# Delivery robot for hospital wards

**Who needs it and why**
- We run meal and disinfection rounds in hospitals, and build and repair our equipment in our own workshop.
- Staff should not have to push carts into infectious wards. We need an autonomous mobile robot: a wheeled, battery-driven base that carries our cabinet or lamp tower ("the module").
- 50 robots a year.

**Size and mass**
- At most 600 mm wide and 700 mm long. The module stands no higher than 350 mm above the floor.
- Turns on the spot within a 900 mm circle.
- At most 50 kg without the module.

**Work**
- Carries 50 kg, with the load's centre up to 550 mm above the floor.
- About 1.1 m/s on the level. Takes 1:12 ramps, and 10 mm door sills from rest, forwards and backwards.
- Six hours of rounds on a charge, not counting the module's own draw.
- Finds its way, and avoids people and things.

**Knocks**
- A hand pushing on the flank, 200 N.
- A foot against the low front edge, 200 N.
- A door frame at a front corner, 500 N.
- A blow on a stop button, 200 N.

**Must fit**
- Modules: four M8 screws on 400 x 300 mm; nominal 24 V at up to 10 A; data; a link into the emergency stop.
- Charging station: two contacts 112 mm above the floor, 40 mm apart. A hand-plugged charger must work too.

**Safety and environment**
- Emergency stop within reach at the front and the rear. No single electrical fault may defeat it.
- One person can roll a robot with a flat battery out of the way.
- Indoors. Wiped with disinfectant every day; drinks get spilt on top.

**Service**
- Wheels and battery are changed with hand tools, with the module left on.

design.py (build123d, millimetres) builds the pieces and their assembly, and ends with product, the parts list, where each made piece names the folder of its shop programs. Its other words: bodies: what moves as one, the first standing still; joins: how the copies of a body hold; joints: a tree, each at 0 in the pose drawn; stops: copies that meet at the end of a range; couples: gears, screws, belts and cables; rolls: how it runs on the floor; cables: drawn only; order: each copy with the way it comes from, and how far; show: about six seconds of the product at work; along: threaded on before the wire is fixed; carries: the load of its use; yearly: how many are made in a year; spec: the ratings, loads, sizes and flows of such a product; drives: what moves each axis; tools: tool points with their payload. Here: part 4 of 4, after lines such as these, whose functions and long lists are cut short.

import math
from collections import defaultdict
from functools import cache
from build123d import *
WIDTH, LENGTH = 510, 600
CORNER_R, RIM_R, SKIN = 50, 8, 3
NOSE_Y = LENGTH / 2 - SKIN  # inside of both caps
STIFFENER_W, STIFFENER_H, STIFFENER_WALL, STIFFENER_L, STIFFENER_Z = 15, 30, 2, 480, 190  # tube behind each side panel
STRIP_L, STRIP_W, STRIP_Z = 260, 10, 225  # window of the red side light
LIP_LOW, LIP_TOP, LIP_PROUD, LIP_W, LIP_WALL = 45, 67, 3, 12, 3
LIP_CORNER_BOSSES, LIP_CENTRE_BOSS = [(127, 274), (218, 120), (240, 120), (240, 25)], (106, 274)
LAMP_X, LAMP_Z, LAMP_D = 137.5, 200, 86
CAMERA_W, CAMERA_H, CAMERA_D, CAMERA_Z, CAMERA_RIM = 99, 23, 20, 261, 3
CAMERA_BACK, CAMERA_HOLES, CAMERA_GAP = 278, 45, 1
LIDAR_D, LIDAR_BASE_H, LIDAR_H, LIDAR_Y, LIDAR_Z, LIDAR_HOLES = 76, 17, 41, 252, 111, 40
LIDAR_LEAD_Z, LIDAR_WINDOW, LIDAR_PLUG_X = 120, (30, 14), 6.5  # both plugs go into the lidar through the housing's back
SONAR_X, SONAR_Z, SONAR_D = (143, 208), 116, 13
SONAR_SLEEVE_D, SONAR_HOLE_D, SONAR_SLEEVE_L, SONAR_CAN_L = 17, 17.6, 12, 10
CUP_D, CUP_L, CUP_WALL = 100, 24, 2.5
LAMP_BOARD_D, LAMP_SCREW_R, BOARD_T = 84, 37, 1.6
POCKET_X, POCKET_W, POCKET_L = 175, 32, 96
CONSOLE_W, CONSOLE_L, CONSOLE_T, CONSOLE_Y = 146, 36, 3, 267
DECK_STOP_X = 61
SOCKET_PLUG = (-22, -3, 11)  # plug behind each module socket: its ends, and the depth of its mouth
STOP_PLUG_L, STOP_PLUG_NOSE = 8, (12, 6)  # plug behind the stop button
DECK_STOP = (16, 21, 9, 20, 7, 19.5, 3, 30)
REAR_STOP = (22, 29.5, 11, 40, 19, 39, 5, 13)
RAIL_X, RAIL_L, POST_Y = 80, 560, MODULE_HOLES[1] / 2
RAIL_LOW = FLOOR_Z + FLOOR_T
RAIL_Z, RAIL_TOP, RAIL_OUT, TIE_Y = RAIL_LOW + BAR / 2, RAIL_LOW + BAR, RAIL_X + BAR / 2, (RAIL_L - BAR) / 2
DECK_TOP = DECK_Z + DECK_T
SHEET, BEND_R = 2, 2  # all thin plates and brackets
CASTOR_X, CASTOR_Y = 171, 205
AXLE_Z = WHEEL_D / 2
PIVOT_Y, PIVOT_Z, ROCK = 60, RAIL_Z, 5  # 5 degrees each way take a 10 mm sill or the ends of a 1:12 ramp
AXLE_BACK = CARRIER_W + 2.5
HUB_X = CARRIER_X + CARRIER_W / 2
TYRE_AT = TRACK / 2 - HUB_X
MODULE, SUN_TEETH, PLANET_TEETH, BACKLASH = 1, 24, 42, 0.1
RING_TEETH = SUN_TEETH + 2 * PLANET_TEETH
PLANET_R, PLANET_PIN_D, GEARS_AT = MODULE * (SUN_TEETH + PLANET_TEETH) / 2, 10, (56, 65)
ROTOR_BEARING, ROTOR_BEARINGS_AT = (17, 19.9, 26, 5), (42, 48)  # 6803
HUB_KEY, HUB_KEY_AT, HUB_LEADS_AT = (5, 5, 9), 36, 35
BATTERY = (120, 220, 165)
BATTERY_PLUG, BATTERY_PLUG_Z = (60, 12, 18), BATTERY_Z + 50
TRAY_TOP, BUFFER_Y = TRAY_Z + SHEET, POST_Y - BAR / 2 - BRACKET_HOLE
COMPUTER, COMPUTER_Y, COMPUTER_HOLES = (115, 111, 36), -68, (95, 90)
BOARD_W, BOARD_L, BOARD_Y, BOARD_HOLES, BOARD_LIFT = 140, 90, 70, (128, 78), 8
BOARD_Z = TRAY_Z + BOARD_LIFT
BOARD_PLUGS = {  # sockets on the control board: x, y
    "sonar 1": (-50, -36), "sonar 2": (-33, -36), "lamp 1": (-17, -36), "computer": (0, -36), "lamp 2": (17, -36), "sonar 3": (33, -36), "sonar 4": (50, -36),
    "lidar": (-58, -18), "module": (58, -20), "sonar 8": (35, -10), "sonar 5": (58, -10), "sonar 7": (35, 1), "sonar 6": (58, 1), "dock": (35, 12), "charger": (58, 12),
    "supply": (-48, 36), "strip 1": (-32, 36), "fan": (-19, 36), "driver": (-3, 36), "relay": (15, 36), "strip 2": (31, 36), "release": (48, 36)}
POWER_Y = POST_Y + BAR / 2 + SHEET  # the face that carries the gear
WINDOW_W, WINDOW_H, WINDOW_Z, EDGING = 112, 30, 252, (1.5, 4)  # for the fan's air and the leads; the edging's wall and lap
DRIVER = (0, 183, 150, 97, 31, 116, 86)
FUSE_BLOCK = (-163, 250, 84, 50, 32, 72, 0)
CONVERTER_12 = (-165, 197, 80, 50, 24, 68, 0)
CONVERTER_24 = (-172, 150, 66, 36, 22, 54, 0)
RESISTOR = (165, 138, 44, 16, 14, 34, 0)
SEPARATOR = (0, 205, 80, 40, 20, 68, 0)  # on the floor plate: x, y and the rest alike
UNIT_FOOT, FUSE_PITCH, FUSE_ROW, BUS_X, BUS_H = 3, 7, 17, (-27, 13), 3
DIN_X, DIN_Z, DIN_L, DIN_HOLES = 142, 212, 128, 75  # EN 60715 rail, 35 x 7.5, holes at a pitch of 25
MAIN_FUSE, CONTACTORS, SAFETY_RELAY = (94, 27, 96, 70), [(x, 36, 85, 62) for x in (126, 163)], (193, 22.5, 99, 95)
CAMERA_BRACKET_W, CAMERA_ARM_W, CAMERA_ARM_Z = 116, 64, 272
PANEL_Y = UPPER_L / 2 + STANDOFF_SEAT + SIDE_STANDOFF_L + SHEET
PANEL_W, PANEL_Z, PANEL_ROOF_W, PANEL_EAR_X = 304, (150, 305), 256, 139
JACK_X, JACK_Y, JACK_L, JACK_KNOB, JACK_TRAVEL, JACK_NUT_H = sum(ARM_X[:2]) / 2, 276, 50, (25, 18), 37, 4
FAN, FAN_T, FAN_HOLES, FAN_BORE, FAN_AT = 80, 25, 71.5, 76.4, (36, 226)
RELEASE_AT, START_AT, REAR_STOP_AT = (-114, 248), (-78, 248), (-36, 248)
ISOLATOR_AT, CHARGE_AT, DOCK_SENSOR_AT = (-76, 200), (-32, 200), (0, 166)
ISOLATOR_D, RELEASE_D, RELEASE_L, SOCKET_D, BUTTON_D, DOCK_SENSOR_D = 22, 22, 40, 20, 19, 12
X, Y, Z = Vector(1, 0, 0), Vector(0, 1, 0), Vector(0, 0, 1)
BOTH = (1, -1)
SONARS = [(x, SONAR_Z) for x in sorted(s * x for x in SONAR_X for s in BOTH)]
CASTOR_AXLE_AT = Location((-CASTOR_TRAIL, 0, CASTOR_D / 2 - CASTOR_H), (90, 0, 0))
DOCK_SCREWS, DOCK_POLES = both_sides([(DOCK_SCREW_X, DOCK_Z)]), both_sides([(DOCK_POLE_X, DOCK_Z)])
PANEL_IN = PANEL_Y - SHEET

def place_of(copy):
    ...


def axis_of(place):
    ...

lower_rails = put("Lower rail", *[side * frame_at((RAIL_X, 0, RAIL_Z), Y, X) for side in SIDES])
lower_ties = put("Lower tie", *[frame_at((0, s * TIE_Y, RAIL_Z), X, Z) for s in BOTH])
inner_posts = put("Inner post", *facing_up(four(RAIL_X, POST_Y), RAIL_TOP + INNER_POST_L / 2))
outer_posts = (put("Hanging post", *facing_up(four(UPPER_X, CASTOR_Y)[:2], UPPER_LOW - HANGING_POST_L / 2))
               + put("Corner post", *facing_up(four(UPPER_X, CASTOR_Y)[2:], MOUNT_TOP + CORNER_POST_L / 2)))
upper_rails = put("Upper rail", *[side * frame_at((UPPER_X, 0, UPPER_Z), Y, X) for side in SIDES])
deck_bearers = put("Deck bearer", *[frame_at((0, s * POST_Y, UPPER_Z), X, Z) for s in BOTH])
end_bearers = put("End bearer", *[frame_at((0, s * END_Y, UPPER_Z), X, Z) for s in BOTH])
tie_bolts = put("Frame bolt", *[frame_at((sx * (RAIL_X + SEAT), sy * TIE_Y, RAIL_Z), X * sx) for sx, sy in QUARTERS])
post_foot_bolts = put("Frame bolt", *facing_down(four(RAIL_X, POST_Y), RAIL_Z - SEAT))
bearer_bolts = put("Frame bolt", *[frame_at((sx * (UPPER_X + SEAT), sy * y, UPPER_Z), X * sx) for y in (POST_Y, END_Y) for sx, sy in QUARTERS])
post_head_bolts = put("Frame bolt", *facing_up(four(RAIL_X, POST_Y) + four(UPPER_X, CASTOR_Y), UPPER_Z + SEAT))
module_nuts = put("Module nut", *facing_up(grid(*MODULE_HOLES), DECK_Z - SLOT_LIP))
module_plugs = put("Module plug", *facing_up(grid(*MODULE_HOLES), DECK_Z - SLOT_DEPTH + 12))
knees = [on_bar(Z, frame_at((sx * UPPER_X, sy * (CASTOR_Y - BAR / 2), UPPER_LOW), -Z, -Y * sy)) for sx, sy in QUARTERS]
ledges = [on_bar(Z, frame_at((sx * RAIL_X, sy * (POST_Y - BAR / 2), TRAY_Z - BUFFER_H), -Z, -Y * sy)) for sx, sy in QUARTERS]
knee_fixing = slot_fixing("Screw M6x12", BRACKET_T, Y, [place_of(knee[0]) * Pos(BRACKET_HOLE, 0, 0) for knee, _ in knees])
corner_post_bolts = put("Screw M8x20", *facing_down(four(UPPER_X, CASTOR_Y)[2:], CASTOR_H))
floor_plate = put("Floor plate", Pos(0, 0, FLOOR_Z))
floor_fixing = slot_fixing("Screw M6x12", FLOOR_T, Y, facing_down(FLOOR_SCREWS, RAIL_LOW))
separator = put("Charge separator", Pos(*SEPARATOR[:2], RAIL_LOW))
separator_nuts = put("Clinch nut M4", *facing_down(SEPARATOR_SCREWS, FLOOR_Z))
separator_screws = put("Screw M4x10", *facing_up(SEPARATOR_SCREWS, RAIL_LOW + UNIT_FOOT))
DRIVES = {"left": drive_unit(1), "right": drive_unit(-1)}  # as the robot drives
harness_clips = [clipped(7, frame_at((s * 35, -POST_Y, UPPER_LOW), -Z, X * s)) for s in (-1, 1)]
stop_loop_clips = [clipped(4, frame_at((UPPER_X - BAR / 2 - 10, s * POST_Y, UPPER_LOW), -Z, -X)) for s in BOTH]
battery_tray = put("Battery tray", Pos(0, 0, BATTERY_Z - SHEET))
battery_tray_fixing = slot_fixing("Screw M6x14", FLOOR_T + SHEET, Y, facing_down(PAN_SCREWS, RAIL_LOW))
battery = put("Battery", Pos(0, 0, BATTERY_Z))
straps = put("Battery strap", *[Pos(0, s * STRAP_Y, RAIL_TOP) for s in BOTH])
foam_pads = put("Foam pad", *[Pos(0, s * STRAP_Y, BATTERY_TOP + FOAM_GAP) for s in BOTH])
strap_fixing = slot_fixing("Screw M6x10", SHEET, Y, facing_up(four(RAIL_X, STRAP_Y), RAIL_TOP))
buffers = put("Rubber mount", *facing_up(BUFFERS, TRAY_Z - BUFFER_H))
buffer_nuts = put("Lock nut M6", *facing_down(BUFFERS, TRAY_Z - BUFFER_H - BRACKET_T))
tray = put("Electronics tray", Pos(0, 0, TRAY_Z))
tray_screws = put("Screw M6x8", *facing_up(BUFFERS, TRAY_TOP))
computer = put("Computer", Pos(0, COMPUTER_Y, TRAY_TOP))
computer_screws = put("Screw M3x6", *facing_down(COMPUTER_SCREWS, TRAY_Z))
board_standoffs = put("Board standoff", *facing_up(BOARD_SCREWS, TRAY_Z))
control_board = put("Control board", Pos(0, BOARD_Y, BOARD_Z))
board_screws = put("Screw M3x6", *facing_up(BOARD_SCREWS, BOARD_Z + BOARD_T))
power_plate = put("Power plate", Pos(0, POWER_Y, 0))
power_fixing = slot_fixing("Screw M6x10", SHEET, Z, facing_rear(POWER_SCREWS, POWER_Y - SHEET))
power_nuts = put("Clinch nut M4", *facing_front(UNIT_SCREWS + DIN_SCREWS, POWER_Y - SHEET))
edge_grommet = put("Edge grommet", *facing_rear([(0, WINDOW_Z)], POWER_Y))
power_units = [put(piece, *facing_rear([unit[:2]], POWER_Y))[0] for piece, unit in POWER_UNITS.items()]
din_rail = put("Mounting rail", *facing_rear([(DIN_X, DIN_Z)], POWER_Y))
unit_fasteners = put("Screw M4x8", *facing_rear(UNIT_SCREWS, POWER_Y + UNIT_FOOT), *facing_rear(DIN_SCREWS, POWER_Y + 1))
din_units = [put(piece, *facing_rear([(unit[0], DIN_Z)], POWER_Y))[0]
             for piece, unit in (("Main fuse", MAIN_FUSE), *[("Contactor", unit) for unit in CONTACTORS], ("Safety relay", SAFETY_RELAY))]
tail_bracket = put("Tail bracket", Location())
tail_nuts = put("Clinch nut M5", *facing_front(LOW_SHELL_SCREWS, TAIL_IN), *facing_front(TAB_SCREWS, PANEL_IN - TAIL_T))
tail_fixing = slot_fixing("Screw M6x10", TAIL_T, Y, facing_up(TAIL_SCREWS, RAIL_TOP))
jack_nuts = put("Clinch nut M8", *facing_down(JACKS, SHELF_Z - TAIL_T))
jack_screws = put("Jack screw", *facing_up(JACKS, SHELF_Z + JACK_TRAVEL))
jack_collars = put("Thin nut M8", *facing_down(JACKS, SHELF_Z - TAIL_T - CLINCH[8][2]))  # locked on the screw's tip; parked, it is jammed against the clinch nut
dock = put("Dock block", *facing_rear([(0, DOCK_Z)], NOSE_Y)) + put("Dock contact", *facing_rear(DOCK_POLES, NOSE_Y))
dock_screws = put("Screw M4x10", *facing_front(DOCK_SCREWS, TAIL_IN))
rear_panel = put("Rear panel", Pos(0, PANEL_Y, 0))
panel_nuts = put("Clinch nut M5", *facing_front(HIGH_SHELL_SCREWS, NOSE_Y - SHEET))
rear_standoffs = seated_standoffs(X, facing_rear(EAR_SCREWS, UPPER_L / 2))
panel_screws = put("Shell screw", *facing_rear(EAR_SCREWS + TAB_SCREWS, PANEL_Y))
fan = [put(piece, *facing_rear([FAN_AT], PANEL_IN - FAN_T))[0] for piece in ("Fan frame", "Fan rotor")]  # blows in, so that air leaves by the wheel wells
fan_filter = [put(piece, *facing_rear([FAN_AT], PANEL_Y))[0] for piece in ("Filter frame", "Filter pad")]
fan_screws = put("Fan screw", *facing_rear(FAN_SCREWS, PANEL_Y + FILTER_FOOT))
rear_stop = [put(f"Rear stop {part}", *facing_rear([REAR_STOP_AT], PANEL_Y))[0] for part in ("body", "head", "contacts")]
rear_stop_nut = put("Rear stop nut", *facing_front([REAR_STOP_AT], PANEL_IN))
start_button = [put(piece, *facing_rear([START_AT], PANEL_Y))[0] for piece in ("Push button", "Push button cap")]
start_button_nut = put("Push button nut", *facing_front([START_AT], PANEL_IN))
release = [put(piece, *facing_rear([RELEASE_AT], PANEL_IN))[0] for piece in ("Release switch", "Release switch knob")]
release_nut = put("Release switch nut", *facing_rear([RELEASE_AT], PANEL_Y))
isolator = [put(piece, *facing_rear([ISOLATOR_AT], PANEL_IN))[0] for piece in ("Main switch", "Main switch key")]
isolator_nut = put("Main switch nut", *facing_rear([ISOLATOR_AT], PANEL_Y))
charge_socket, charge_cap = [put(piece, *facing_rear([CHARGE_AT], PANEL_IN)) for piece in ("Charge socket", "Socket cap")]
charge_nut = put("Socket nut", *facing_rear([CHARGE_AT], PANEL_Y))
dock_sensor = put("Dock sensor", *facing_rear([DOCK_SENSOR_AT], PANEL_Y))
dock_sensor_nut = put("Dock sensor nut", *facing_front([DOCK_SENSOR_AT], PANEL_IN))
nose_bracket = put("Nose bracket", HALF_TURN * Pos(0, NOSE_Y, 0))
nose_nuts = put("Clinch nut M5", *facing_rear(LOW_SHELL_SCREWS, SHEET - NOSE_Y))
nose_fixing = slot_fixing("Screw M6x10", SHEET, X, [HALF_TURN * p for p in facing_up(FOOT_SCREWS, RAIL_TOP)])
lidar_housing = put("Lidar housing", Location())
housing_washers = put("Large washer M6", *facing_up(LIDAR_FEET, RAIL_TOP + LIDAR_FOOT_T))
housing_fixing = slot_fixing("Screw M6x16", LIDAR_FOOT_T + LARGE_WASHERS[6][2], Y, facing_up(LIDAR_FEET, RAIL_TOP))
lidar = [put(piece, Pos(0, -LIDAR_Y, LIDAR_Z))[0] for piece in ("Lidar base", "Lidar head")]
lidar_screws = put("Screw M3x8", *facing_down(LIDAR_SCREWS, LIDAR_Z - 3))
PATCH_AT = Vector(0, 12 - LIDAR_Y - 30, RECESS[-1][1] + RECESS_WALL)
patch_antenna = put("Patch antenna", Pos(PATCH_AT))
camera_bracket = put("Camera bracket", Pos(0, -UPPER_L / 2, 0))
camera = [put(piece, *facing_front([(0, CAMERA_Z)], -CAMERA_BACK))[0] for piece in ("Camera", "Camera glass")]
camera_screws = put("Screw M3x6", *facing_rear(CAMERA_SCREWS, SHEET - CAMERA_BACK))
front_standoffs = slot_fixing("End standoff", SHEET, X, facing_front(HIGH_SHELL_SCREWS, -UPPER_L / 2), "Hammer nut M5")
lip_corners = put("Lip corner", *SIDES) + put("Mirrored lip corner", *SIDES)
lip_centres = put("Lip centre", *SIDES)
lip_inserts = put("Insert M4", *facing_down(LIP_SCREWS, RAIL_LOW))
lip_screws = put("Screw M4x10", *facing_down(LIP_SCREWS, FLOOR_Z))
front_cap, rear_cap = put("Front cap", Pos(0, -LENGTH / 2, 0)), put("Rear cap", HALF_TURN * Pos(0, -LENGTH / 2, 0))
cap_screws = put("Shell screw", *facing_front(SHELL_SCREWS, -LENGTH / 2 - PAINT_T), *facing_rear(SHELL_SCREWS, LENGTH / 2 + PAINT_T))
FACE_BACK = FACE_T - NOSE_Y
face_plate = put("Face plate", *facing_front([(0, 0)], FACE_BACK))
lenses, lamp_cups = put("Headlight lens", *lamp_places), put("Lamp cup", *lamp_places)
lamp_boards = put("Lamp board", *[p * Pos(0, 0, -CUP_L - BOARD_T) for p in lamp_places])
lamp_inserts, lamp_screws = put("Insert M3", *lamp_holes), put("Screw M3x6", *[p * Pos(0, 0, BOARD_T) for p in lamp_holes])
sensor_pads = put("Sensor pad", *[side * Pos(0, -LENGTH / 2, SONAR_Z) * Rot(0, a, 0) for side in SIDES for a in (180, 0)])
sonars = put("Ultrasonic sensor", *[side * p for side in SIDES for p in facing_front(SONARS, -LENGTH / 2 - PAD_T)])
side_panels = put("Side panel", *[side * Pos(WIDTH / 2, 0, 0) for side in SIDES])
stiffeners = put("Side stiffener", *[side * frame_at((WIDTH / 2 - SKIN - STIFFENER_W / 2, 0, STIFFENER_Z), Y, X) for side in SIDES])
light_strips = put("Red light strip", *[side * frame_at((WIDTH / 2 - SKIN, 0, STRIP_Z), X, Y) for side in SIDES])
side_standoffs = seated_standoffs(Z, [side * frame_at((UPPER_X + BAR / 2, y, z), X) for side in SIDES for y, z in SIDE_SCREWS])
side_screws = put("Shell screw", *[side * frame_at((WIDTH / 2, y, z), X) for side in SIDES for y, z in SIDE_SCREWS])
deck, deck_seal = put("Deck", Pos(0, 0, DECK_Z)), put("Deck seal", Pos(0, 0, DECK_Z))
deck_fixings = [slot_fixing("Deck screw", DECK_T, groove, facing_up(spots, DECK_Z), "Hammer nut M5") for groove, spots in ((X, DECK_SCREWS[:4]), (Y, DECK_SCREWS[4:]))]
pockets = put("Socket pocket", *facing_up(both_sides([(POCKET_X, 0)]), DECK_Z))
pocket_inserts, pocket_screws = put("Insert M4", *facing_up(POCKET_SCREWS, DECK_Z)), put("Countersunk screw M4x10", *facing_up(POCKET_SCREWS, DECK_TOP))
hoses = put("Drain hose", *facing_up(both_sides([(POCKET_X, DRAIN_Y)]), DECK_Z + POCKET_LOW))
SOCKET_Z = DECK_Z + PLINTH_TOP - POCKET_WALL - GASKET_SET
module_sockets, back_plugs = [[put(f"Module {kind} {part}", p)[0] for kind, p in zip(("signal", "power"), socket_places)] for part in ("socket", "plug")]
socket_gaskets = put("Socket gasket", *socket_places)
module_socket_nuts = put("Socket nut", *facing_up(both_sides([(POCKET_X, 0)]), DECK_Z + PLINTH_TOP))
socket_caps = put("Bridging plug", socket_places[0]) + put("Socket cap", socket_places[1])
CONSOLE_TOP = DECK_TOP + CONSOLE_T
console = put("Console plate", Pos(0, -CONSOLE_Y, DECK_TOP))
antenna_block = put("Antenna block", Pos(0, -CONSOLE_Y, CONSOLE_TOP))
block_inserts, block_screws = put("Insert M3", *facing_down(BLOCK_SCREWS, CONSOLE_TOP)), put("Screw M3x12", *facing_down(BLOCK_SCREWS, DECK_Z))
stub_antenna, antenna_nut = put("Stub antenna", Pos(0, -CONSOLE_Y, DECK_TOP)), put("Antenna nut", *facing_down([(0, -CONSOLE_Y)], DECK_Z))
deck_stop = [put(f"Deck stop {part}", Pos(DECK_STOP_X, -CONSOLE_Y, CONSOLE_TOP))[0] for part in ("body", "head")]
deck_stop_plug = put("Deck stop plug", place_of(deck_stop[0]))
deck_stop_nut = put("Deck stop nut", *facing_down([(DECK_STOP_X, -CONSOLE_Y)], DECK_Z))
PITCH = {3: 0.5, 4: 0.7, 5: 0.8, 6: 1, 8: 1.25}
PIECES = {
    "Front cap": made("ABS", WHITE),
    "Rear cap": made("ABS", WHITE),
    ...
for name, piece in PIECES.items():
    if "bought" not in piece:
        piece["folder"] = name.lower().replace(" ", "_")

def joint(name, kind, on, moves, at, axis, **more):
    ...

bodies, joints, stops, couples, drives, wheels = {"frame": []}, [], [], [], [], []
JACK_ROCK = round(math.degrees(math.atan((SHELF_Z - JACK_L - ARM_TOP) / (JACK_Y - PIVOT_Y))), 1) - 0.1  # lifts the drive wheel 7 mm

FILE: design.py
for (side, unit), jack, collar, jack_nut in zip(DRIVES.items(), jack_screws, jack_collars, jack_nuts):
    carrier, wheel, rotor, rocker = f"{side} carrier", f"{side} wheel", f"{side} rotor", f"{side} suspension"
    hub, (sun, *_), (tyre, ring_gear, *_) = place_of(unit["stator"][0]), unit["rotor"], unit["wheel"]
    jobs = ("carrier", "bushes", "arm", "arm screws", "arm nuts", "rear castor screws", "cap", "cap screws", "circlip", "stator")
    bodies[carrier] = [copy for job in jobs for copy in unit[job]] + unit["rear castor"][:1]
    bodies[wheel], bodies[rotor], bodies[f"{side} jack"] = unit["wheel"], unit["rotor"], [jack, collar]
    joints += [joint(rocker, "hinge", "frame", carrier, place_of(unit["carrier"][0]).position + (0, PIVOT_Y, PIVOT_Z), X, range=[-ROCK, ROCK], holds_by="load"),
               joint(wheel, "hinge", carrier, wheel, (hub * Pos(0, 0, TYRE_AT)).position, X),
               joint(rotor, "hinge", carrier, rotor, (hub * Pos(0, 0, ROTOR_BEARINGS_AT[1])).position, X),
               joint(f"{side} jack", "screw", "frame", f"{side} jack", place_of(jack_nut).position, -Z, pitch=PITCH[8], range=[0, 360 * JACK_TRAVEL / PITCH[8]],
                     after={rocker: JACK_ROCK}, holds_by=[collar, jack_nut])]
    for k, planet in enumerate(unit["planets"], 1):
        name = f"{side} planet {k}"
        bodies[name] = [planet]
        joints.append(joint(name, "hinge", carrier, name, (place_of(planet) * Pos(0, 0, sum(GEARS_AT) / 2)).position, X))
        couples.append({"follows": name, "drive": wheel, "ratio": RING_TEETH / PLANET_TEETH, "between": [planet, ring_gear]})
    couples.append({"follows": rotor, "drive": f"{side} planet 1", "ratio": -PLANET_TEETH / SUN_TEETH, "between": [sun, unit["planets"][0]]})
    stops += [{"joint": rocker, "at": s * ROCK, "between": [unit["arm"][0], bump]} for s, bump in zip((-1, 1), unit["bumps"])]
    drives.append({"joint": wheel, "by": [unit["stator"][1], sun], "rated": 15, "peak": 30, "speed": 760, "brake": True})  # 200 W at 127 rpm, 1.1 m/s
    wheels.append([wheel, tyre])
    for end, base in (("front", "frame"), ("rear", carrier)):
        (_, fork, roller), swivel, turning = unit[f"{end} castor"], f"{side} {end} castor swivel", f"{side} {end} castor wheel"
        bodies[swivel], bodies[turning] = [fork], [roller]
        joints += [joint(swivel, "hinge", base, swivel, place_of(fork).position, Z), joint(turning, "hinge", swivel, turning, (place_of(fork) * CASTOR_AXLE_AT).position, X)]
        wheels.append([turning, roller])
for name, (fixed, turning), rated, speed in (("lidar", lidar, 0.01, 3600), ("fan", fan, 0.005, 18000)):
    bodies[name] = [turning]
    joints.append(joint(name, "hinge", "frame", name, place_of(fixed).position, axis_of(place_of(fixed))))
    drives.append({"joint": name, "by": [fixed, turning], "rated": rated, "peak": 2 * rated, "speed": speed})
# Start stays in only while a finger holds it, and springs back as sold.
for name, (body, head, *_), travel, latches in (("deck stop", deck_stop, DECK_STOP[6], True), ("rear stop", rear_stop, REAR_STOP[6], True), ("start", start_button, 2.5, False)):
    bodies[name] = [head]
    joints.append(joint(name, "slide", "frame", name, place_of(head).position, -axis_of(place_of(head)), range=[0, travel], holds_by=[body, head] if latches else "hand"))
for name, (body, grip) in (("main switch", isolator), ("brake release", release)):
    bodies[name] = [grip]
    joints.append(joint(name, "hinge", "frame", name, place_of(body).position, Y, range=[0, 90], holds_by=[body, grip]))

# ================================================================ Joins
LIP_OWNERS = [lip_corners[k] for k in (0, 2, 3, 1)] * len(LIP_CORNER_BOSSES) + [lip_centres[k] for k in (0, 0, 1, 1)]


def paired(how, these, those):
    """Joins each of these to its share of those."""
    return [[copy, those[k * len(those) // len(these)], how] for k, copy in enumerate(these)]


# Every screw in a tapped hole or slot nut is fitted with medium threadlocker.
# The screws of the shell, the lidar and the antenna block take a locking lacquer that is safe on plastics instead.
joins = [
    *paired("press", separator_nuts, floor_plate), *paired("press", power_nuts, power_plate), *paired("press", panel_nuts, rear_panel), *paired("press", tail_nuts + jack_nuts, tail_bracket),
    *paired("press", nose_nuts, nose_bracket), *paired("press", board_standoffs, tray), *paired("snap", edge_grommet, power_plate), *paired("press", hoses, pockets),
    # The inserts are knurled and melted in, not pressed cold
    *paired("press", lip_inserts, LIP_OWNERS), *paired("press", lamp_inserts, lamp_cups), *paired("press", pocket_inserts, pockets * 2), *paired("press", block_inserts, antenna_block),
    *paired("clamp", din_units, din_rail),
    *paired("glue", face_plate, front_cap), *paired("glue", sensor_pads, front_cap + rear_cap), *paired("glue", lamp_cups, face_plate), *paired("glue", sonars, sensor_pads),
    *paired("glue", light_strips, side_panels), *paired("glue", stiffeners, side_panels), *paired("glue", foam_pads, straps), *paired("glue", patch_antenna, lidar_housing),
    *paired("glue", deck_seal, deck)]
for unit in DRIVES.values():
    joins += [*paired("press", unit["bushes"], unit["carrier"]), *paired("snap", unit["circlip"], unit["stator"][:1]),
              *paired("press", unit["arm nuts"], unit["arm"]), *paired("press", unit["mount nuts"], unit["mount"])]


# ================================================================ Order of assembly
def move(names, way, travel=60):
    return {"put": list(names), "from": way, "travel": travel}


def driven(names, travel=45):
    """Screws, nuts and the like, each along its own axis."""
    by_way = defaultdict(list)
    for copy in names:
        by_way[tuple(round(v, 3) + 0 for v in axis_of(place_of(copy)))].append(copy)
    return [move(group, way, travel) for way, group in by_way.items()]


def dropped_in(*fixings):
    """Hammer nuts drop through the groove's opening and turn a quarter."""
    return [{**move([nut], axis_of(p := place_of(nut)), 10), "turn": {"at": p.position, "axis": axis_of(p), "angle": 90}} for nuts, _ in fixings for nut in nuts]


def screwed(steps, *fixings, travel=30):
    return [*dropped_in(*fixings), *steps, *driven([screw for _, screws in fixings for screw in screws], travel)]


def aside(name, first, steps, way, travel):
    """Builds a group on the bench, then brings it in."""
    return [{"group": name, "steps": [{"put": list(first)}, *steps]}, move([f"@{name}"], way, travel)]


def with_inserts(copy, inserts, way, travel):
    return aside(copy.lower(), [copy], driven(inserts, 10), way, travel)


def fitted(*fittings):
    """Brackets and clips, each laid on its bar and screwed down."""
    return [step for fitting, fixing, *_ in fittings for step in screwed([move(fitting, axis_of(place_of(fixing[1][0])), 20)], fixing)]


def on_washers(washers, fixing):
    return screwed(driven(washers, 10), fixing)


def side_frame_steps(k, side, unit):
    """A rail with its posts, drive plate and pivot pin, built on the bench."""
    out, steps = axis_of(place_of(unit["pin"][0])), []
    for n in (k, k + 2):
        fittings = fitted(ledges[n], *[unit["clip"]] * (n == k))
        steps += aside(inner_posts[n].lower(), [inner_posts[n]], [*fittings, *driven([buffers[n]], 30), *driven([buffer_nuts[n]], 20)], Z, 60)
    return aside(f"{side} frame", [lower_rails[k]], [
        *steps, *driven(post_foot_bolts[k::2]),
        *screwed([move(unit["plate"], out), move(unit["brackets"], out)], unit["fixing"], unit["post fixing"], unit["rear bracket fixing"]), *driven(unit["front bracket screw"]),
        move(unit["bumps"], -Z, 20), *driven(unit["bump screws"], 15), move(unit["guard"], out, 140), *driven(unit["guard screws"]),
        move(unit["pin"], out, 20), *driven(unit["pin bolt"]),
        *screwed(with_inserts(unit["mount"][0], unit["mount nuts"], out, 60), unit["mount fixing"])], out, 60)


def rocker_steps(side, unit):
    out = axis_of(place_of(unit["pin"][0]))
    return [
        move(unit["front castor"], -Z, 110), *driven(unit["front castor screws"], 25),
        *aside(f"{side} rocker", unit["carrier"], [
            *driven(unit["bushes"], 15), *with_inserts(unit["arm"][0], unit["arm nuts"], Z, 30), *driven(unit["arm screws"]),
            move(unit["rear castor"], -Z, 30), *driven(unit["rear castor screws"], 25)], out, 140),
        *driven(unit["pin washer"], 10), *driven(unit["pin screw"]),
        *aside(f"{side} motor", unit["stator"] + unit["rotor"] + unit["planets"] + unit["wheel"], [move(unit["circlip"], -out, 10)], -Z, 140),
        move(unit["cap"], -Z, 45), *driven(unit["cap screws"])]


def cap_steps(k):
    return [move(sensor_pads[2 * k: 2 * k + 2], Y * (2 * k - 1)), move(sonars[4 * k: 4 * k + 4], Y * (1 - 2 * k))]


order = [
    {"put": lower_ties}, *[step for k, (side, unit) in enumerate(DRIVES.items()) for step in side_frame_steps(k, side, unit)], *driven(tie_bolts),
    *[step for side, unit in DRIVES.items() for step in rocker_steps(side, unit)],
    *screwed([step for strap, pad in zip(straps, foam_pads) for step in aside(strap.lower(), [strap], [move([pad], -Z, 150)], Z, 260)], strap_fixing),
    *screwed(aside("power", power_plate, [
        *driven(power_nuts + edge_grommet, 10), move(power_units + din_rail, Y), *driven(unit_fasteners), *[move([unit], X, 140) for unit in din_units]], Y, 160), power_fixing),
    *screwed(aside("tail", tail_bracket, [*driven(tail_nuts + jack_nuts, 10), move(dock, Y), *driven(dock_screws)], Y, 90), tail_fixing),
    *screwed(with_inserts(nose_bracket[0], nose_nuts, -Y, 60), nose_fixing),
    *screwed([*aside("scanner", lidar_housing, [move(lidar, -Y, 90), *driven(lidar_screws), move(patch_antenna, Z, 10)], Z, 40), *driven(housing_washers, 5)], housing_fixing),
    *aside("upper frame", deck_bearers + end_bearers, [
        move(module_nuts[::2], X, 20), move(module_nuts[1::2], -X, 20), move(upper_rails[:1], X), move(upper_rails[1:], -X), *driven(bearer_bolts),
        *fitted(*harness_clips, *stop_loop_clips),
        *screwed([step for post, knee in zip(outer_posts, knees) for step in aside(post.lower(), [post], fitted(knee), -Z, 40)], knee_fixing), *driven(post_head_bolts[4:])], Z, 250),
    *driven(post_head_bolts[:4] + corner_post_bolts),
    *dropped_in(battery_tray_fixing), *screwed(aside("floor", floor_plate, [*driven(separator_nuts, 10), move(separator, Z), *driven(separator_screws)], -Z, 60), floor_fixing),
    *aside("electronics", tray, [move(board_standoffs, -Z, 12), move(computer + control_board, Z), *driven(computer_screws + board_screws)], Z, 120), *driven(tray_screws),
    *on_washers(*rear_standoffs),
    *aside("rear", rear_panel, [
        *driven(panel_nuts, 10), move(fan, -Y), move(fan_filter, Y), *driven(fan_screws), move(rear_stop[:2], Y), *driven(rear_stop_nut), move(rear_stop[2:], -Y),
        move(start_button + dock_sensor, Y), *driven(start_button_nut + dock_sensor_nut), move(isolator[:1] + release[:1] + charge_socket, -Y), *driven(isolator_nut + release_nut + charge_nut),
        move(release[1:], Y), {**move(isolator[1:], Y), "turn": {"at": place_of(isolator[1]).position, "axis": Y, "angle": -90}}, *driven(charge_cap)], Y, 110), *driven(panel_screws),
    *driven(jack_screws, 22), *driven(jack_collars, 15),
    *screwed(aside("camera", camera_bracket, [move(camera, -Y), *driven(camera_screws, 10)], -Y, 60), front_standoffs),
    *[step for lip, way in zip(lip_corners + lip_centres, (X + Y, -X - Y, Y - X, X - Y, Y, -Y))
      for step in with_inserts(lip, [insert for insert, owner in zip(lip_inserts, LIP_OWNERS) if owner == lip], way, 120)], *driven(lip_screws),
    *on_washers(*side_standoffs),
    *[step for panel, *fittings, way in zip(side_panels, light_strips, stiffeners, (X, -X)) for step in aside(panel.lower(), [panel], [move(fittings, -way, 30)], way, 60)], *driven(side_screws),
    *aside("front", front_cap, [
        move(face_plate, Y), *cap_steps(0), move(lenses, Y),
        *[step for k, cup in enumerate(lamp_cups) for step in aside(cup.lower(), [cup], [
            *driven(lamp_inserts[3 * k: 3 * k + 3], 10), move([lamp_boards[k]], Y), *driven(lamp_screws[3 * k: 3 * k + 3])], Y, 60)]], -Y, 100),
    *aside("back", rear_cap, cap_steps(1), Y, 100), *driven(cap_screws),
    *screwed(aside("top", deck, [
        move(deck_seal, Z, 10),
        *[step for k, pocket in enumerate(pockets) for step in aside(pocket.lower(), [pocket], [
            *driven(pocket_inserts[k::2], 10), move([socket_gaskets[k]], -Z, 20), move([module_sockets[k], back_plugs[k]], -Z), *driven([module_socket_nuts[k]]),
            move([hoses[k]], -Z, 20)], -Z, 40)], *driven(pocket_screws),
        move(stub_antenna, Z), *driven(antenna_nut), move(console, Z), *with_inserts(antenna_block[0], block_inserts, Z, 60), *driven(block_screws),
        move(deck_stop, Z), *driven(deck_stop_nut), move(deck_stop_plug, -Z, 20)], Z, 80), *deck_fixings),
    *driven(module_plugs + socket_caps),
    *aside("pack", battery_tray, [move(battery, Z, 40)], -Z, 200), *driven(battery_tray_fixing[1])]


# ================================================================ Harness
# Rails
#   25.6 V, fused 40 A: battery > main fuse > main switch > fuse block. 6 mm2. Every return, the battery's too, lands on the block's negative bus.
#   25.6 V, fused 30 A (20 A rated, 40 A for seconds): fuse block > first poles of both contactors in series > motor driver. 6 mm2.
#   25.6 V, fused 15 A: fuse block > second poles of both contactors > module power socket. 2.5 mm2.
#   25.6 V, fused 3 A: fuse block > second contact of the start button > 10 ohm resistor > motor driver, whose capacitors are so charged before the contactors close.
#   24 V regulated, 3 A: converter (fused 5 A) > control board, which makes 5 V and 3.3 V; safety relay and contactor coils; the driver's logic; the brakes and their release.
#   12 V, 6 A: converter (fused 5 A) > computer.
#   29.2 V, 8 A: charge socket and dock contacts > separator (a diode and a 10 A fuse each, so that neither is ever live from the other or from the pack) > battery.
#   Battery, drive, module, dock and light circuits are drawn core by core; the other leads are sheathed cables that hold their own return.
# Loads and inputs
#   Hub motors, 10 A rated and 20 A peak each, with their Hall sensors and encoders: motor driver, one 7 mm cable through each axle.
#   Brakes: their cores leave the motor cables at the driver and go to two poles of the release switch. These change over from the driver's brake output
#   to the 24 V rail, so that nothing feeds back into the driver; the third pole opens the stop loop and the fourth tells the control board.
#   Motor driver and module signal socket: CAN from the control board. Control board, lidar, camera: USB to the computer, which also feeds the camera.
#   Battery: CAN runs on from the driver to the pack, which reports its charge, current and temperature. The control board and the pack end the bus with 120 ohm each.
#   Lidar: 5 V from the control board. Antennas: coaxial leads to the computer. Headlights, red strips, fan: transistor outputs of the control board.
#   Eight rangefinders, the dock sensor, the relay's state and the separator's charger contact: its inputs. It reverses at 0.3 m/s at most, and not at all on a charging cable.
#   It caps acceleration, and braking in reverse, at 0.3 m/s2.
#   Plugs on the control board: JST VH for 24 V in, JST XH for the 24 V outputs (2 pins), CAN (3) and rangefinders (4), JST PH for the contacts (2) and the dock sensor (4),
#   Molex Micro-Fit for the lidar's 5 V. The USB socket has a TVS array.
#   Stop loop, two channels: safety relay > release switch > rear mushroom > deck button > module signal socket, closed by the bridging plug or a module's own button > safety relay.
#   The relay's four outputs feed one contactor's coil each, both safe torque off inputs of the driver together, and the supply of the driver's brake output.
#   The driver drops the brakes, and they drop without it too if its output sticks live. The relay resets as the start button
#   is let go, through the mirror contacts of both contactors: a welded one blocks the start.
RED, DARK, GREY, BLUE, YELLOW = "red plastic", "black rubber", "grey plastic", "blue plastic", "yellow plastic"


def cable(d, finish, *corners, first="frame"):
    """A cable along straight runs, bent round each corner."""
    points = [Vector(corner) for corner in corners]
    ways = [(b - a).normalized() for a, b in zip(points, points[1:])]
    through = [[first, points[0], ways[0]]]
    for corner, before, after in zip(points[1:], ways, ways[1:]):
        reach = 3.3 * d * math.tan(math.radians(before.get_angle(after)) / 2)
        through += [["frame", corner - before * reach, before], ["frame", corner + after * reach, after]]
    return {"d": d, "finish": finish, "through": [*through, ["frame", points[-1], ways[-1]]]}


def din_terminal(unit, dx, end, deep=28, lead=22):
    """Where a wire enters a unit on the rail, at its top (end 1) or bottom (-1), and a point to come from."""
    x, _, h, _ = unit
    return [(x + dx, POWER_Y + deep, DIN_Z + end * (h / 2 + run)) for run in (0, lead)]


def unit_terminal(unit, dx, dz, y, rise=0):
    """On the face of a unit of the power plate; the cable leaves to the rear and turns at y."""
    x, z = unit[0] + dx, unit[1] + dz
    return [(x, POWER_Y + unit[4] + rise, z), (x, y, z)]


def fuse_way(k, y):
    """The fused plus outputs stand in a row under their fuses."""
    return unit_terminal(FUSE_BLOCK, (k - 3.5) * FUSE_PITCH, -FUSE_ROW, y)


def negative_bus(k, y):
    return unit_terminal(FUSE_BLOCK, BUS_X[0] + 5 + 10 * k, FUSE_ROW, y, BUS_H)


def separator_lead(dx, dy, z):
    return [(SEPARATOR[0] + dx, SEPARATOR[1] + dy, level) for level in (RAIL_LOW + SEPARATOR[4], z)]


def driver_terminal(x, end, lead):
    return [(x, POWER_Y + 15, DRIVER[1] + end * (DRIVER[6] / 2 - 1 + run)) for run in (0, lead)]


def battery_pole(x, y):
    return [(x, BATTERY[1] / 2 + BATTERY_PLUG[1], BATTERY_PLUG_Z), (x, y, BATTERY_PLUG_Z)]


def board_plug(name, z):
    x, y = BOARD_PLUGS[name]
    return [(x, BOARD_Y + y, BOARD_Z + BOARD_T), (x, BOARD_Y + y, z)]


def computer_port(x, end, y):
    z = TRAY_TOP + COMPUTER[2] / 2 - 3
    return [(x, COMPUTER_Y + end * (COMPUTER[1] / 2 - 3), z), (x, y, z)]


def panel_terminal(at, depth, y, dx=0, dz=0):
    return [(at[0] + dx, PANEL_Y - depth, at[1] + dz), (at[0] + dx, y, at[1] + dz)]


def switch_stud(side, run):
    """A ring terminal on one of the main switch's studs, and a point beside it."""
    return [(ISOLATOR_AT[0] + side * dx, PANEL_IN - 48, ISOLATOR_AT[1]) for dx in (15, 15 + run)]


def dock_stud(k, y):
    x, z = DOCK_POLES[k]
    return [(x, NOSE_Y - 14, z), (x, y, z)]


def window_way(x, dz, y_out=POWER_Y + 20, y_in=POST_Y - 20):
    """From the rear of the power plate to the tray's side."""
    return [(x, y, WINDOW_Z + dz) for y in (y_out, y_in)]


def socket_plug(side, dx, dy, z):
    return [(side * POCKET_X + dx, dy, level) for level in (SOCKET_Z + SOCKET_PLUG[0], z)]


def back(points):
    return points[::-1]


def through_clip(loop, dx=0, dz=0, run=35):
    """Forward through a cable clip."""
    return [loop + (dx, dy, dz) for dy in (run, -run)]


RUN_Z, OVER_Z = 268, 274  # signal cables run over the computer and between the front posts, or between the drive plates and the bearers
DECK_STOP_END, SONAR_END = CONSOLE_TOP - DECK_STOP[-1] - STOP_PLUG_L, LENGTH / 2 - SONAR_SLEEVE_L - SONAR_CAN_L
K1, K2 = CONTACTORS
RELEASE_BACK, STOP_BACK, START_BACK = RELEASE_L + SHEET, 47, 30
CHARGE_LOOP = [(56, SEPARATOR[1] - run, BATTERY_PLUG_Z - 6) for run in (14, 48)]  # pays out, so that the battery is plugged in below the floor plate
cables = [
    # Battery and drives
    cable(5, RED, *battery_pole(8, 200), (50, 205, BATTERY_PLUG_Z), *back(din_terminal(MAIN_FUSE, 0, -1))),

    cable(5, RED, *din_terminal(MAIN_FUSE, 0, 1), (25, 210, 268), (5, 212, ISOLATOR_AT[1]), switch_stud(1, 0)[0]),
    cable(5, RED, *switch_stud(-1, 28), (-139, 246, 215), *back(unit_terminal(FUSE_BLOCK, 24, FUSE_ROW, 246))),
    cable(5, DARK, *battery_pole(-8, 200), (-60, 225, 100), (-100, 242, 140), (-185, 242, 160), *back(negative_bus(0, 242))),
    cable(5, RED, *fuse_way(7, 217), (-138, 217, 144), (100, 222, 144), *back(din_terminal(K2, -9, -1))),
    cable(5, RED, *din_terminal(K2, -9, 1, lead=18), *back(din_terminal(K1, -9, 1, lead=18))),
    cable(5, RED, *din_terminal(K1, -9, -1, lead=32), (60, 205, 116), *back(driver_terminal(6, -1, 24))),
    cable(5, DARK, *negative_bus(1, 232), (-175, 232, 158), (-70, 205, 122), *back(driver_terminal(-6, -1, 32))),
    cable(2.5, RED, *fuse_way(5, 212), (-140, 208, 215), (-100, 205, 228), *back(panel_terminal(START_AT, START_BACK, 208, -3, -4))),
    cable(2.5, RED, *panel_terminal(START_AT, START_BACK, 219, 3, -4), (-60, 228, 226), (-10, 228, 218), (60, 228, 158), (150, 214, 152), *back(unit_terminal(RESISTOR, 6, 0, 200))),
    cable(2.5, RED, *unit_terminal(RESISTOR, -6, 0, 192), (100, 184, 134), (50, 190, 126), *back(driver_terminal(12, -1, 14))),
    # Module power
    cable(3.5, RED, *fuse_way(6, 211), (-145.5, 211, 296), (172, 205, 296), din_terminal(K2, 9, 1, 38)[0]),
    cable(3.5, RED, *din_terminal(K2, 9, -1, 38, 13), *back(din_terminal(K1, 9, -1, 38, 13))),
    cable(3.5, RED, *din_terminal(K1, 9, 1, 38, 34), (-20, 188, 288), *window_way(-20, 10), (-80, 70, OVER_Z + 2), (-125, 50, OVER_Z + 2), (-165, 40, 235), *back(socket_plug(-1, 4, 0, 235))),
    cable(3.5, DARK, *negative_bus(3, 222), (-60, 207, 273), *window_way(-26, 10), (-80, 78, OVER_Z + 2), (-128, 58, OVER_Z + 2), (-175, 40, 235), *back(socket_plug(-1, -4, 0, 235))),
    # Converters
    cable(4, DARK, *fuse_way(1, 216), *back(unit_terminal(CONVERTER_12, -24, 0, 216))),
    cable(4, DARK, *fuse_way(0, 224), *back(unit_terminal(CONVERTER_24, -18, 0, 224))),
    cable(4, DARK, *unit_terminal(CONVERTER_12, 24, 0, 213), (-100, 188, 228), *window_way(-42, -6, 185), (-76, 105, 248), (-76, 8, 248), *back(computer_port(-33, 1, 8))),
    cable(4, DARK, *unit_terminal(CONVERTER_24, 18, 8, 210), (-112, 190, 175), (-100, 180, 250), *window_way(-42, 3, 183), *back(board_plug("supply", 255))),
    cable(3, DARK, *unit_terminal(CONVERTER_24, 18, -10, 200), (-90, 204, 133), (90, 212, 133), (185, 225, 140), *back(din_terminal(SAFETY_RELAY, 5, -1, 62, 20))),
    # Charging
    cable(4, RED, *dock_stud(0, 225), *back(separator_lead(22, 13, 100))),
    cable(4, DARK, *dock_stud(1, 225), *back(separator_lead(-22, 13, 100))),
    cable(5, DARK, *panel_terminal(CHARGE_AT, 10.5, 226), (-20, 232, 140), *back(separator_lead(0, 15, 110))),
    cable(5, DARK, *separator_lead(22, -14, CHARGE_LOOP[0][2]), *CHARGE_LOOP, *back(battery_pole(22, CHARGE_LOOP[1][1]))),
    cable(2.5, GREY, *separator_lead(-22, -14, 105), (-35, 203, 130), (-12, 203, 235), *window_way(-6, -9, 196), (58, 100, 243), *back(board_plug("charger", 243))),
    # Stop loop
    cable(4, YELLOW, *din_terminal(SAFETY_RELAY, -5, 1, 34, 41), (-108, 196, 303), *back(panel_terminal(RELEASE_AT, RELEASE_BACK, 200, 6, 8))),
    cable(4, YELLOW, *panel_terminal(RELEASE_AT, RELEASE_BACK, 203, 10, -2), *back(panel_terminal(REAR_STOP_AT, STOP_BACK, 199, -5, -10))),
    cable(4, YELLOW, *panel_terminal(REAR_STOP_AT, STOP_BACK, 199, 5, 8), (10, 182, 296), (150, 180, 290), through_clip(stop_loop_clips[0][2], run=32)[0], through_clip(stop_loop_clips[1][2], run=25)[1],
          (DECK_STOP_X + 4, -235, 250), (DECK_STOP_X + 4, -CONSOLE_Y, 250), (DECK_STOP_X + 4, -CONSOLE_Y, DECK_STOP_END)),
    cable(4, YELLOW, (DECK_STOP_X - 4, -CONSOLE_Y, DECK_STOP_END), (DECK_STOP_X - 4, -CONSOLE_Y, 242), (DECK_STOP_X - 4, -228, 242), (195, -120, 240), (195, -35, 240), *back(socket_plug(1, 4, -3, 240))),
    cable(4, YELLOW, *socket_plug(1, 4, 3, 235), (186, 100, 262), (186, 160, 268), (190, 215, 276), *back(din_terminal(SAFETY_RELAY, 5, 1, 68, 14))),
    # Contactor coils with their mirror contacts, start, safe torque off with the driver's logic and brake supplies, and the relay's state
    cable(3, BLUE, *din_terminal(SAFETY_RELAY, -5, -1, 12, 11), *back(din_terminal(K2, 0, -1, 12, 18))),
    cable(3, BLUE, *din_terminal(SAFETY_RELAY, 5, -1, 19, 14), *back(din_terminal(K1, 0, -1, 19, 21))),
    cable(2.5, BLUE, *panel_terminal(START_AT, START_BACK, 202, 0, 4), (-78, 202, 308), (198, 209, 308), din_terminal(SAFETY_RELAY, 5, 1, 42)[0]),
    cable(3, BLUE, *din_terminal(SAFETY_RELAY, -5, 1, 10, 20), (70, 175, 282), *back(driver_terminal(42, 1, 28))),
    cable(3, GREY, *board_plug("relay", 250), (60, 95, OVER_Z - 2), (125, 115, OVER_Z - 2), (198, 160, 270), *back(din_terminal(SAFETY_RELAY, 5, 1, 22, 12))),
    # Brake release: 24 V in, the driver's brake output in, both brakes out, and its state
    cable(3, BLUE, *unit_terminal(CONVERTER_24, 18, -1, 208), (-122, 203, 185), *back(panel_terminal(RELEASE_AT, RELEASE_BACK, 203, -8, -8))),
    cable(3, BLUE, *driver_terminal(-40, 1, 11), (-70, 192, 236), *back(panel_terminal(RELEASE_AT, RELEASE_BACK, 196, 4, -11))),
    *[cable(3, BLUE, *panel_terminal(RELEASE_AT, RELEASE_BACK, y, dx, -4), (-108, y, 170), (-85, y, 118), (36 * s - 24, y, 108), *back(driver_terminal(36 * s, -1, 30))) for s, dx, y in ((1, -4, 198), (-1, 2, 202))],
    cable(2.5, GREY, *panel_terminal(RELEASE_AT, RELEASE_BACK, 192, -8, 4), (-100, 178, 264), *window_way(-33, 6, 177), *back(board_plug("release", 262))),
    # Signals at the rear
    cable(3, GREY, driver_terminal(4, 1, 0)[0], *window_way(4, -2, POWER_Y + 15), *back(board_plug("driver", 250))),
    cable(3, GREY, *driver_terminal(-4, 1, 11), (-4, 203, 236), (-4, 203, 101), (-12, 176, 96), (-54, 160, 72), *back(battery_pole(-22, 140))),
    cable(2.5, DARK, (FAN_AT[0] - 20, PANEL_IN - FAN_T + 8, FAN_AT[1] + FAN / 2 - 5), (FAN_AT[0] - 20, PANEL_IN - FAN_T + 8, 273), (16, 205, 273), *window_way(12, 3), *back(board_plug("fan", 255))),
    cable(3, GREY, *panel_terminal(DOCK_SENSOR_AT, 24, 218), (30, 204, 190), (30, 204, 243), *window_way(30, -9, 180), *back(board_plug("dock", 243))),
    cable(3, GREY, *board_plug("module", OVER_Z), (125, 30, OVER_Z), (160, 25, 240), *back(socket_plug(1, -4, 0, 240))),
    # Signals at the front
    cable(3, GREY, *board_plug("computer", 255), (11, 10, 255), *back(computer_port(11, 1, 4))),
    cable(3, GREY, *computer_port(11, -1, -160), (LIDAR_PLUG_X, -175, LIDAR_LEAD_Z), (LIDAR_PLUG_X, LIDAR_D / 2 - 5 - LIDAR_Y, LIDAR_LEAD_Z)),
    cable(3, DARK, *board_plug("lidar", 260), (-64, 0, 260), (-64, -100, 260), (-50, -140, 260), (-20, -165, 200), (-LIDAR_PLUG_X, -175, LIDAR_LEAD_Z), (-LIDAR_PLUG_X, LIDAR_D / 2 - 5 - LIDAR_Y, LIDAR_LEAD_Z)),
    cable(4, BLUE, *computer_port(33, -1, -170), (CAMERA_ARM_W / 2 + 6, -230, CAMERA_Z), (CAMERA_ARM_W / 2 + 6, -CAMERA_BACK, CAMERA_Z)),
    cable(2, DARK, *computer_port(-11, -1, -170), (-42, -230, 262), (-42, -CONSOLE_Y, 262), (-42, -CONSOLE_Y, 284), (0, -CONSOLE_Y, 284), (0, -CONSOLE_Y, DECK_TOP - 11)),
    cable(2, DARK, *computer_port(-33, -1, -170), (0, -215, PATCH_AT.Z + 16), PATCH_AT + (0, 0, 16), PATCH_AT + (0, 0, 1.5))]
for k, (x, z) in enumerate(SONARS, 1):
    clip = through_clip(harness_clips[x > 0][2], 1.6 * (-1) ** k, -1)
    cables.append(cable(3, GREY, *board_plug(f"sonar {k}", RUN_Z), *clip, (x, -248, 235), (x, -248, z + 1), (x, -SONAR_END, z)))
    s, outer = math.copysign(1, -x), abs(x) == SONAR_X[1]  # its twin at the rear comes down beside the recess
    down, lane = -x if outer else s * (PANEL_W / 2 + 14), 4 * outer
    across = [(130 + 2 * lane, 120 - lane, OVER_Z + 2), (160 + lane, 228, OVER_Z + 2)] if s > 0 else [
        *back(window_way(-8 - lane, 10)), (-25, 222 - lane, OVER_Z + 3), (-150, 228 - lane, OVER_Z + 3)]
    cables.append(cable(3, GREY, *board_plug(f"sonar {4 + k}", OVER_Z + 2 if s > 0 else WINDOW_Z + 10), *across, (down, 256, OVER_Z + 2), *[(down, 256, z)] * (not outer), (-x, 256, z), (-x, SONAR_END, z)))
for k, s in ((1, -1), (2, 1)):
    for finish, dx in ((RED, -1.25), (DARK, 1.25)):  # both cores of each light
        plug, strip = [[(x + dx, y, z) for x, y, z in board_plug(f"{light} {k}", RUN_Z + rise)] for light, rise in (("lamp", 4), ("strip", 2 - s * dx))]
        lamp_x, strip_y = s * LAMP_X + dx, strip[1][1] + dx
        cables += [cable(1.6, finish, *plug, *through_clip(harness_clips[k - 1][2], 0.7 * dx, 1.9), (s * 40 + dx, -195, OVER_Z + 2), (lamp_x, -225, LAMP_Z), (lamp_x, FACE_BACK + CUP_L + BOARD_T, LAMP_Z)),
                   cable(1.6, finish, *strip, (s * 130, strip_y, RUN_Z + 3), (s * 215, strip_y, STRIP_Z), (s * (WIDTH / 2 - SKIN - 9), strip_y, STRIP_Z))]
for (side, unit), s in zip(DRIVES.items(), BOTH):  # each motor cable rises in a loop that follows the rocker, and pays out when a wheel is changed
    loop = unit["clip"][2]
    cables.append(cable(7, DARK, (s * (HUB_X - AXLE_BACK), 0, AXLE_Z), (s * 74, 0, AXLE_Z), (s * 78, 22, 140), (s * 78, 70, 140), (s * 74, 100, loop.Z), loop - Y * 24, (loop.X, POWER_Y + 15, loop.Z),
                        driver_terminal(s * 42, -1, 0)[0], first=f"{side} carrier"))
    cables[-1]["through"].insert(0, [f"{side} carrier", Vector(s * (HUB_X + HUB_LEADS_AT), 0, AXLE_Z), -X * s])  # along the axle's bore

product = {
    "name": "Hospital delivery mobile robot",
    "yearly": 50,
    "pieces": PIECES,
    "bodies": bodies,
    "joins": joins,
    "joints": joints,
    "stops": stops,
    "couples": couples,
    "drives": drives,
    "rolls": {"along": [0, -1, 0], "wheels": wheels},
    "tools": [{"on": deck[0], "at": [0, 0, DECK_TOP], "payload_kg": 50}],
    "carries": [{"on": deck, "newtons": 500}],
    "cables": cables,
    "order": order,
    "show": [
        {"light": True, "move": {"lidar": 360, "fan": 720}, "seconds": 0.8},
        {"move": {"roll": 600, "lidar": 1440, "fan": 2880}, "seconds": 2.2},
        {"move": {f"{side} {end} castor swivel": 180 for side in DRIVES for end in ("front", "rear")}, "seconds": 0.6},
        {"move": {"roll": 0, "lidar": 2520, "fan": 5040}, "seconds": 2}],
    "spec": {
        "grams": 40000,
        "volts": 25.6, "watts": 100, "run_hours": 6,  # the mean draw on a round
        "loads": [  # a hand on the side, a foot on the lip, a door frame at its corner, a blow on the stop button
            {"on": side_panels[0], "newtons": 200, "way": [-1, 0, 0], "at": [WIDTH / 2, 0, STIFFENER_Z]},
            {"on": lip_centres[1], "newtons": 200, "way": [0, 1, 0], "at": [0, -LENGTH / 2 - LIP_PROUD, RAIL_Z]},
            {"on": lip_corners[1], "newtons": 500, "way": [1, 0, 0], "at": [-WIDTH / 2 - LIP_PROUD, -CASTOR_Y, RAIL_Z]},
            {"on": rear_stop[0], "newtons": 200, "way": [0, -1, 0]}]},
}
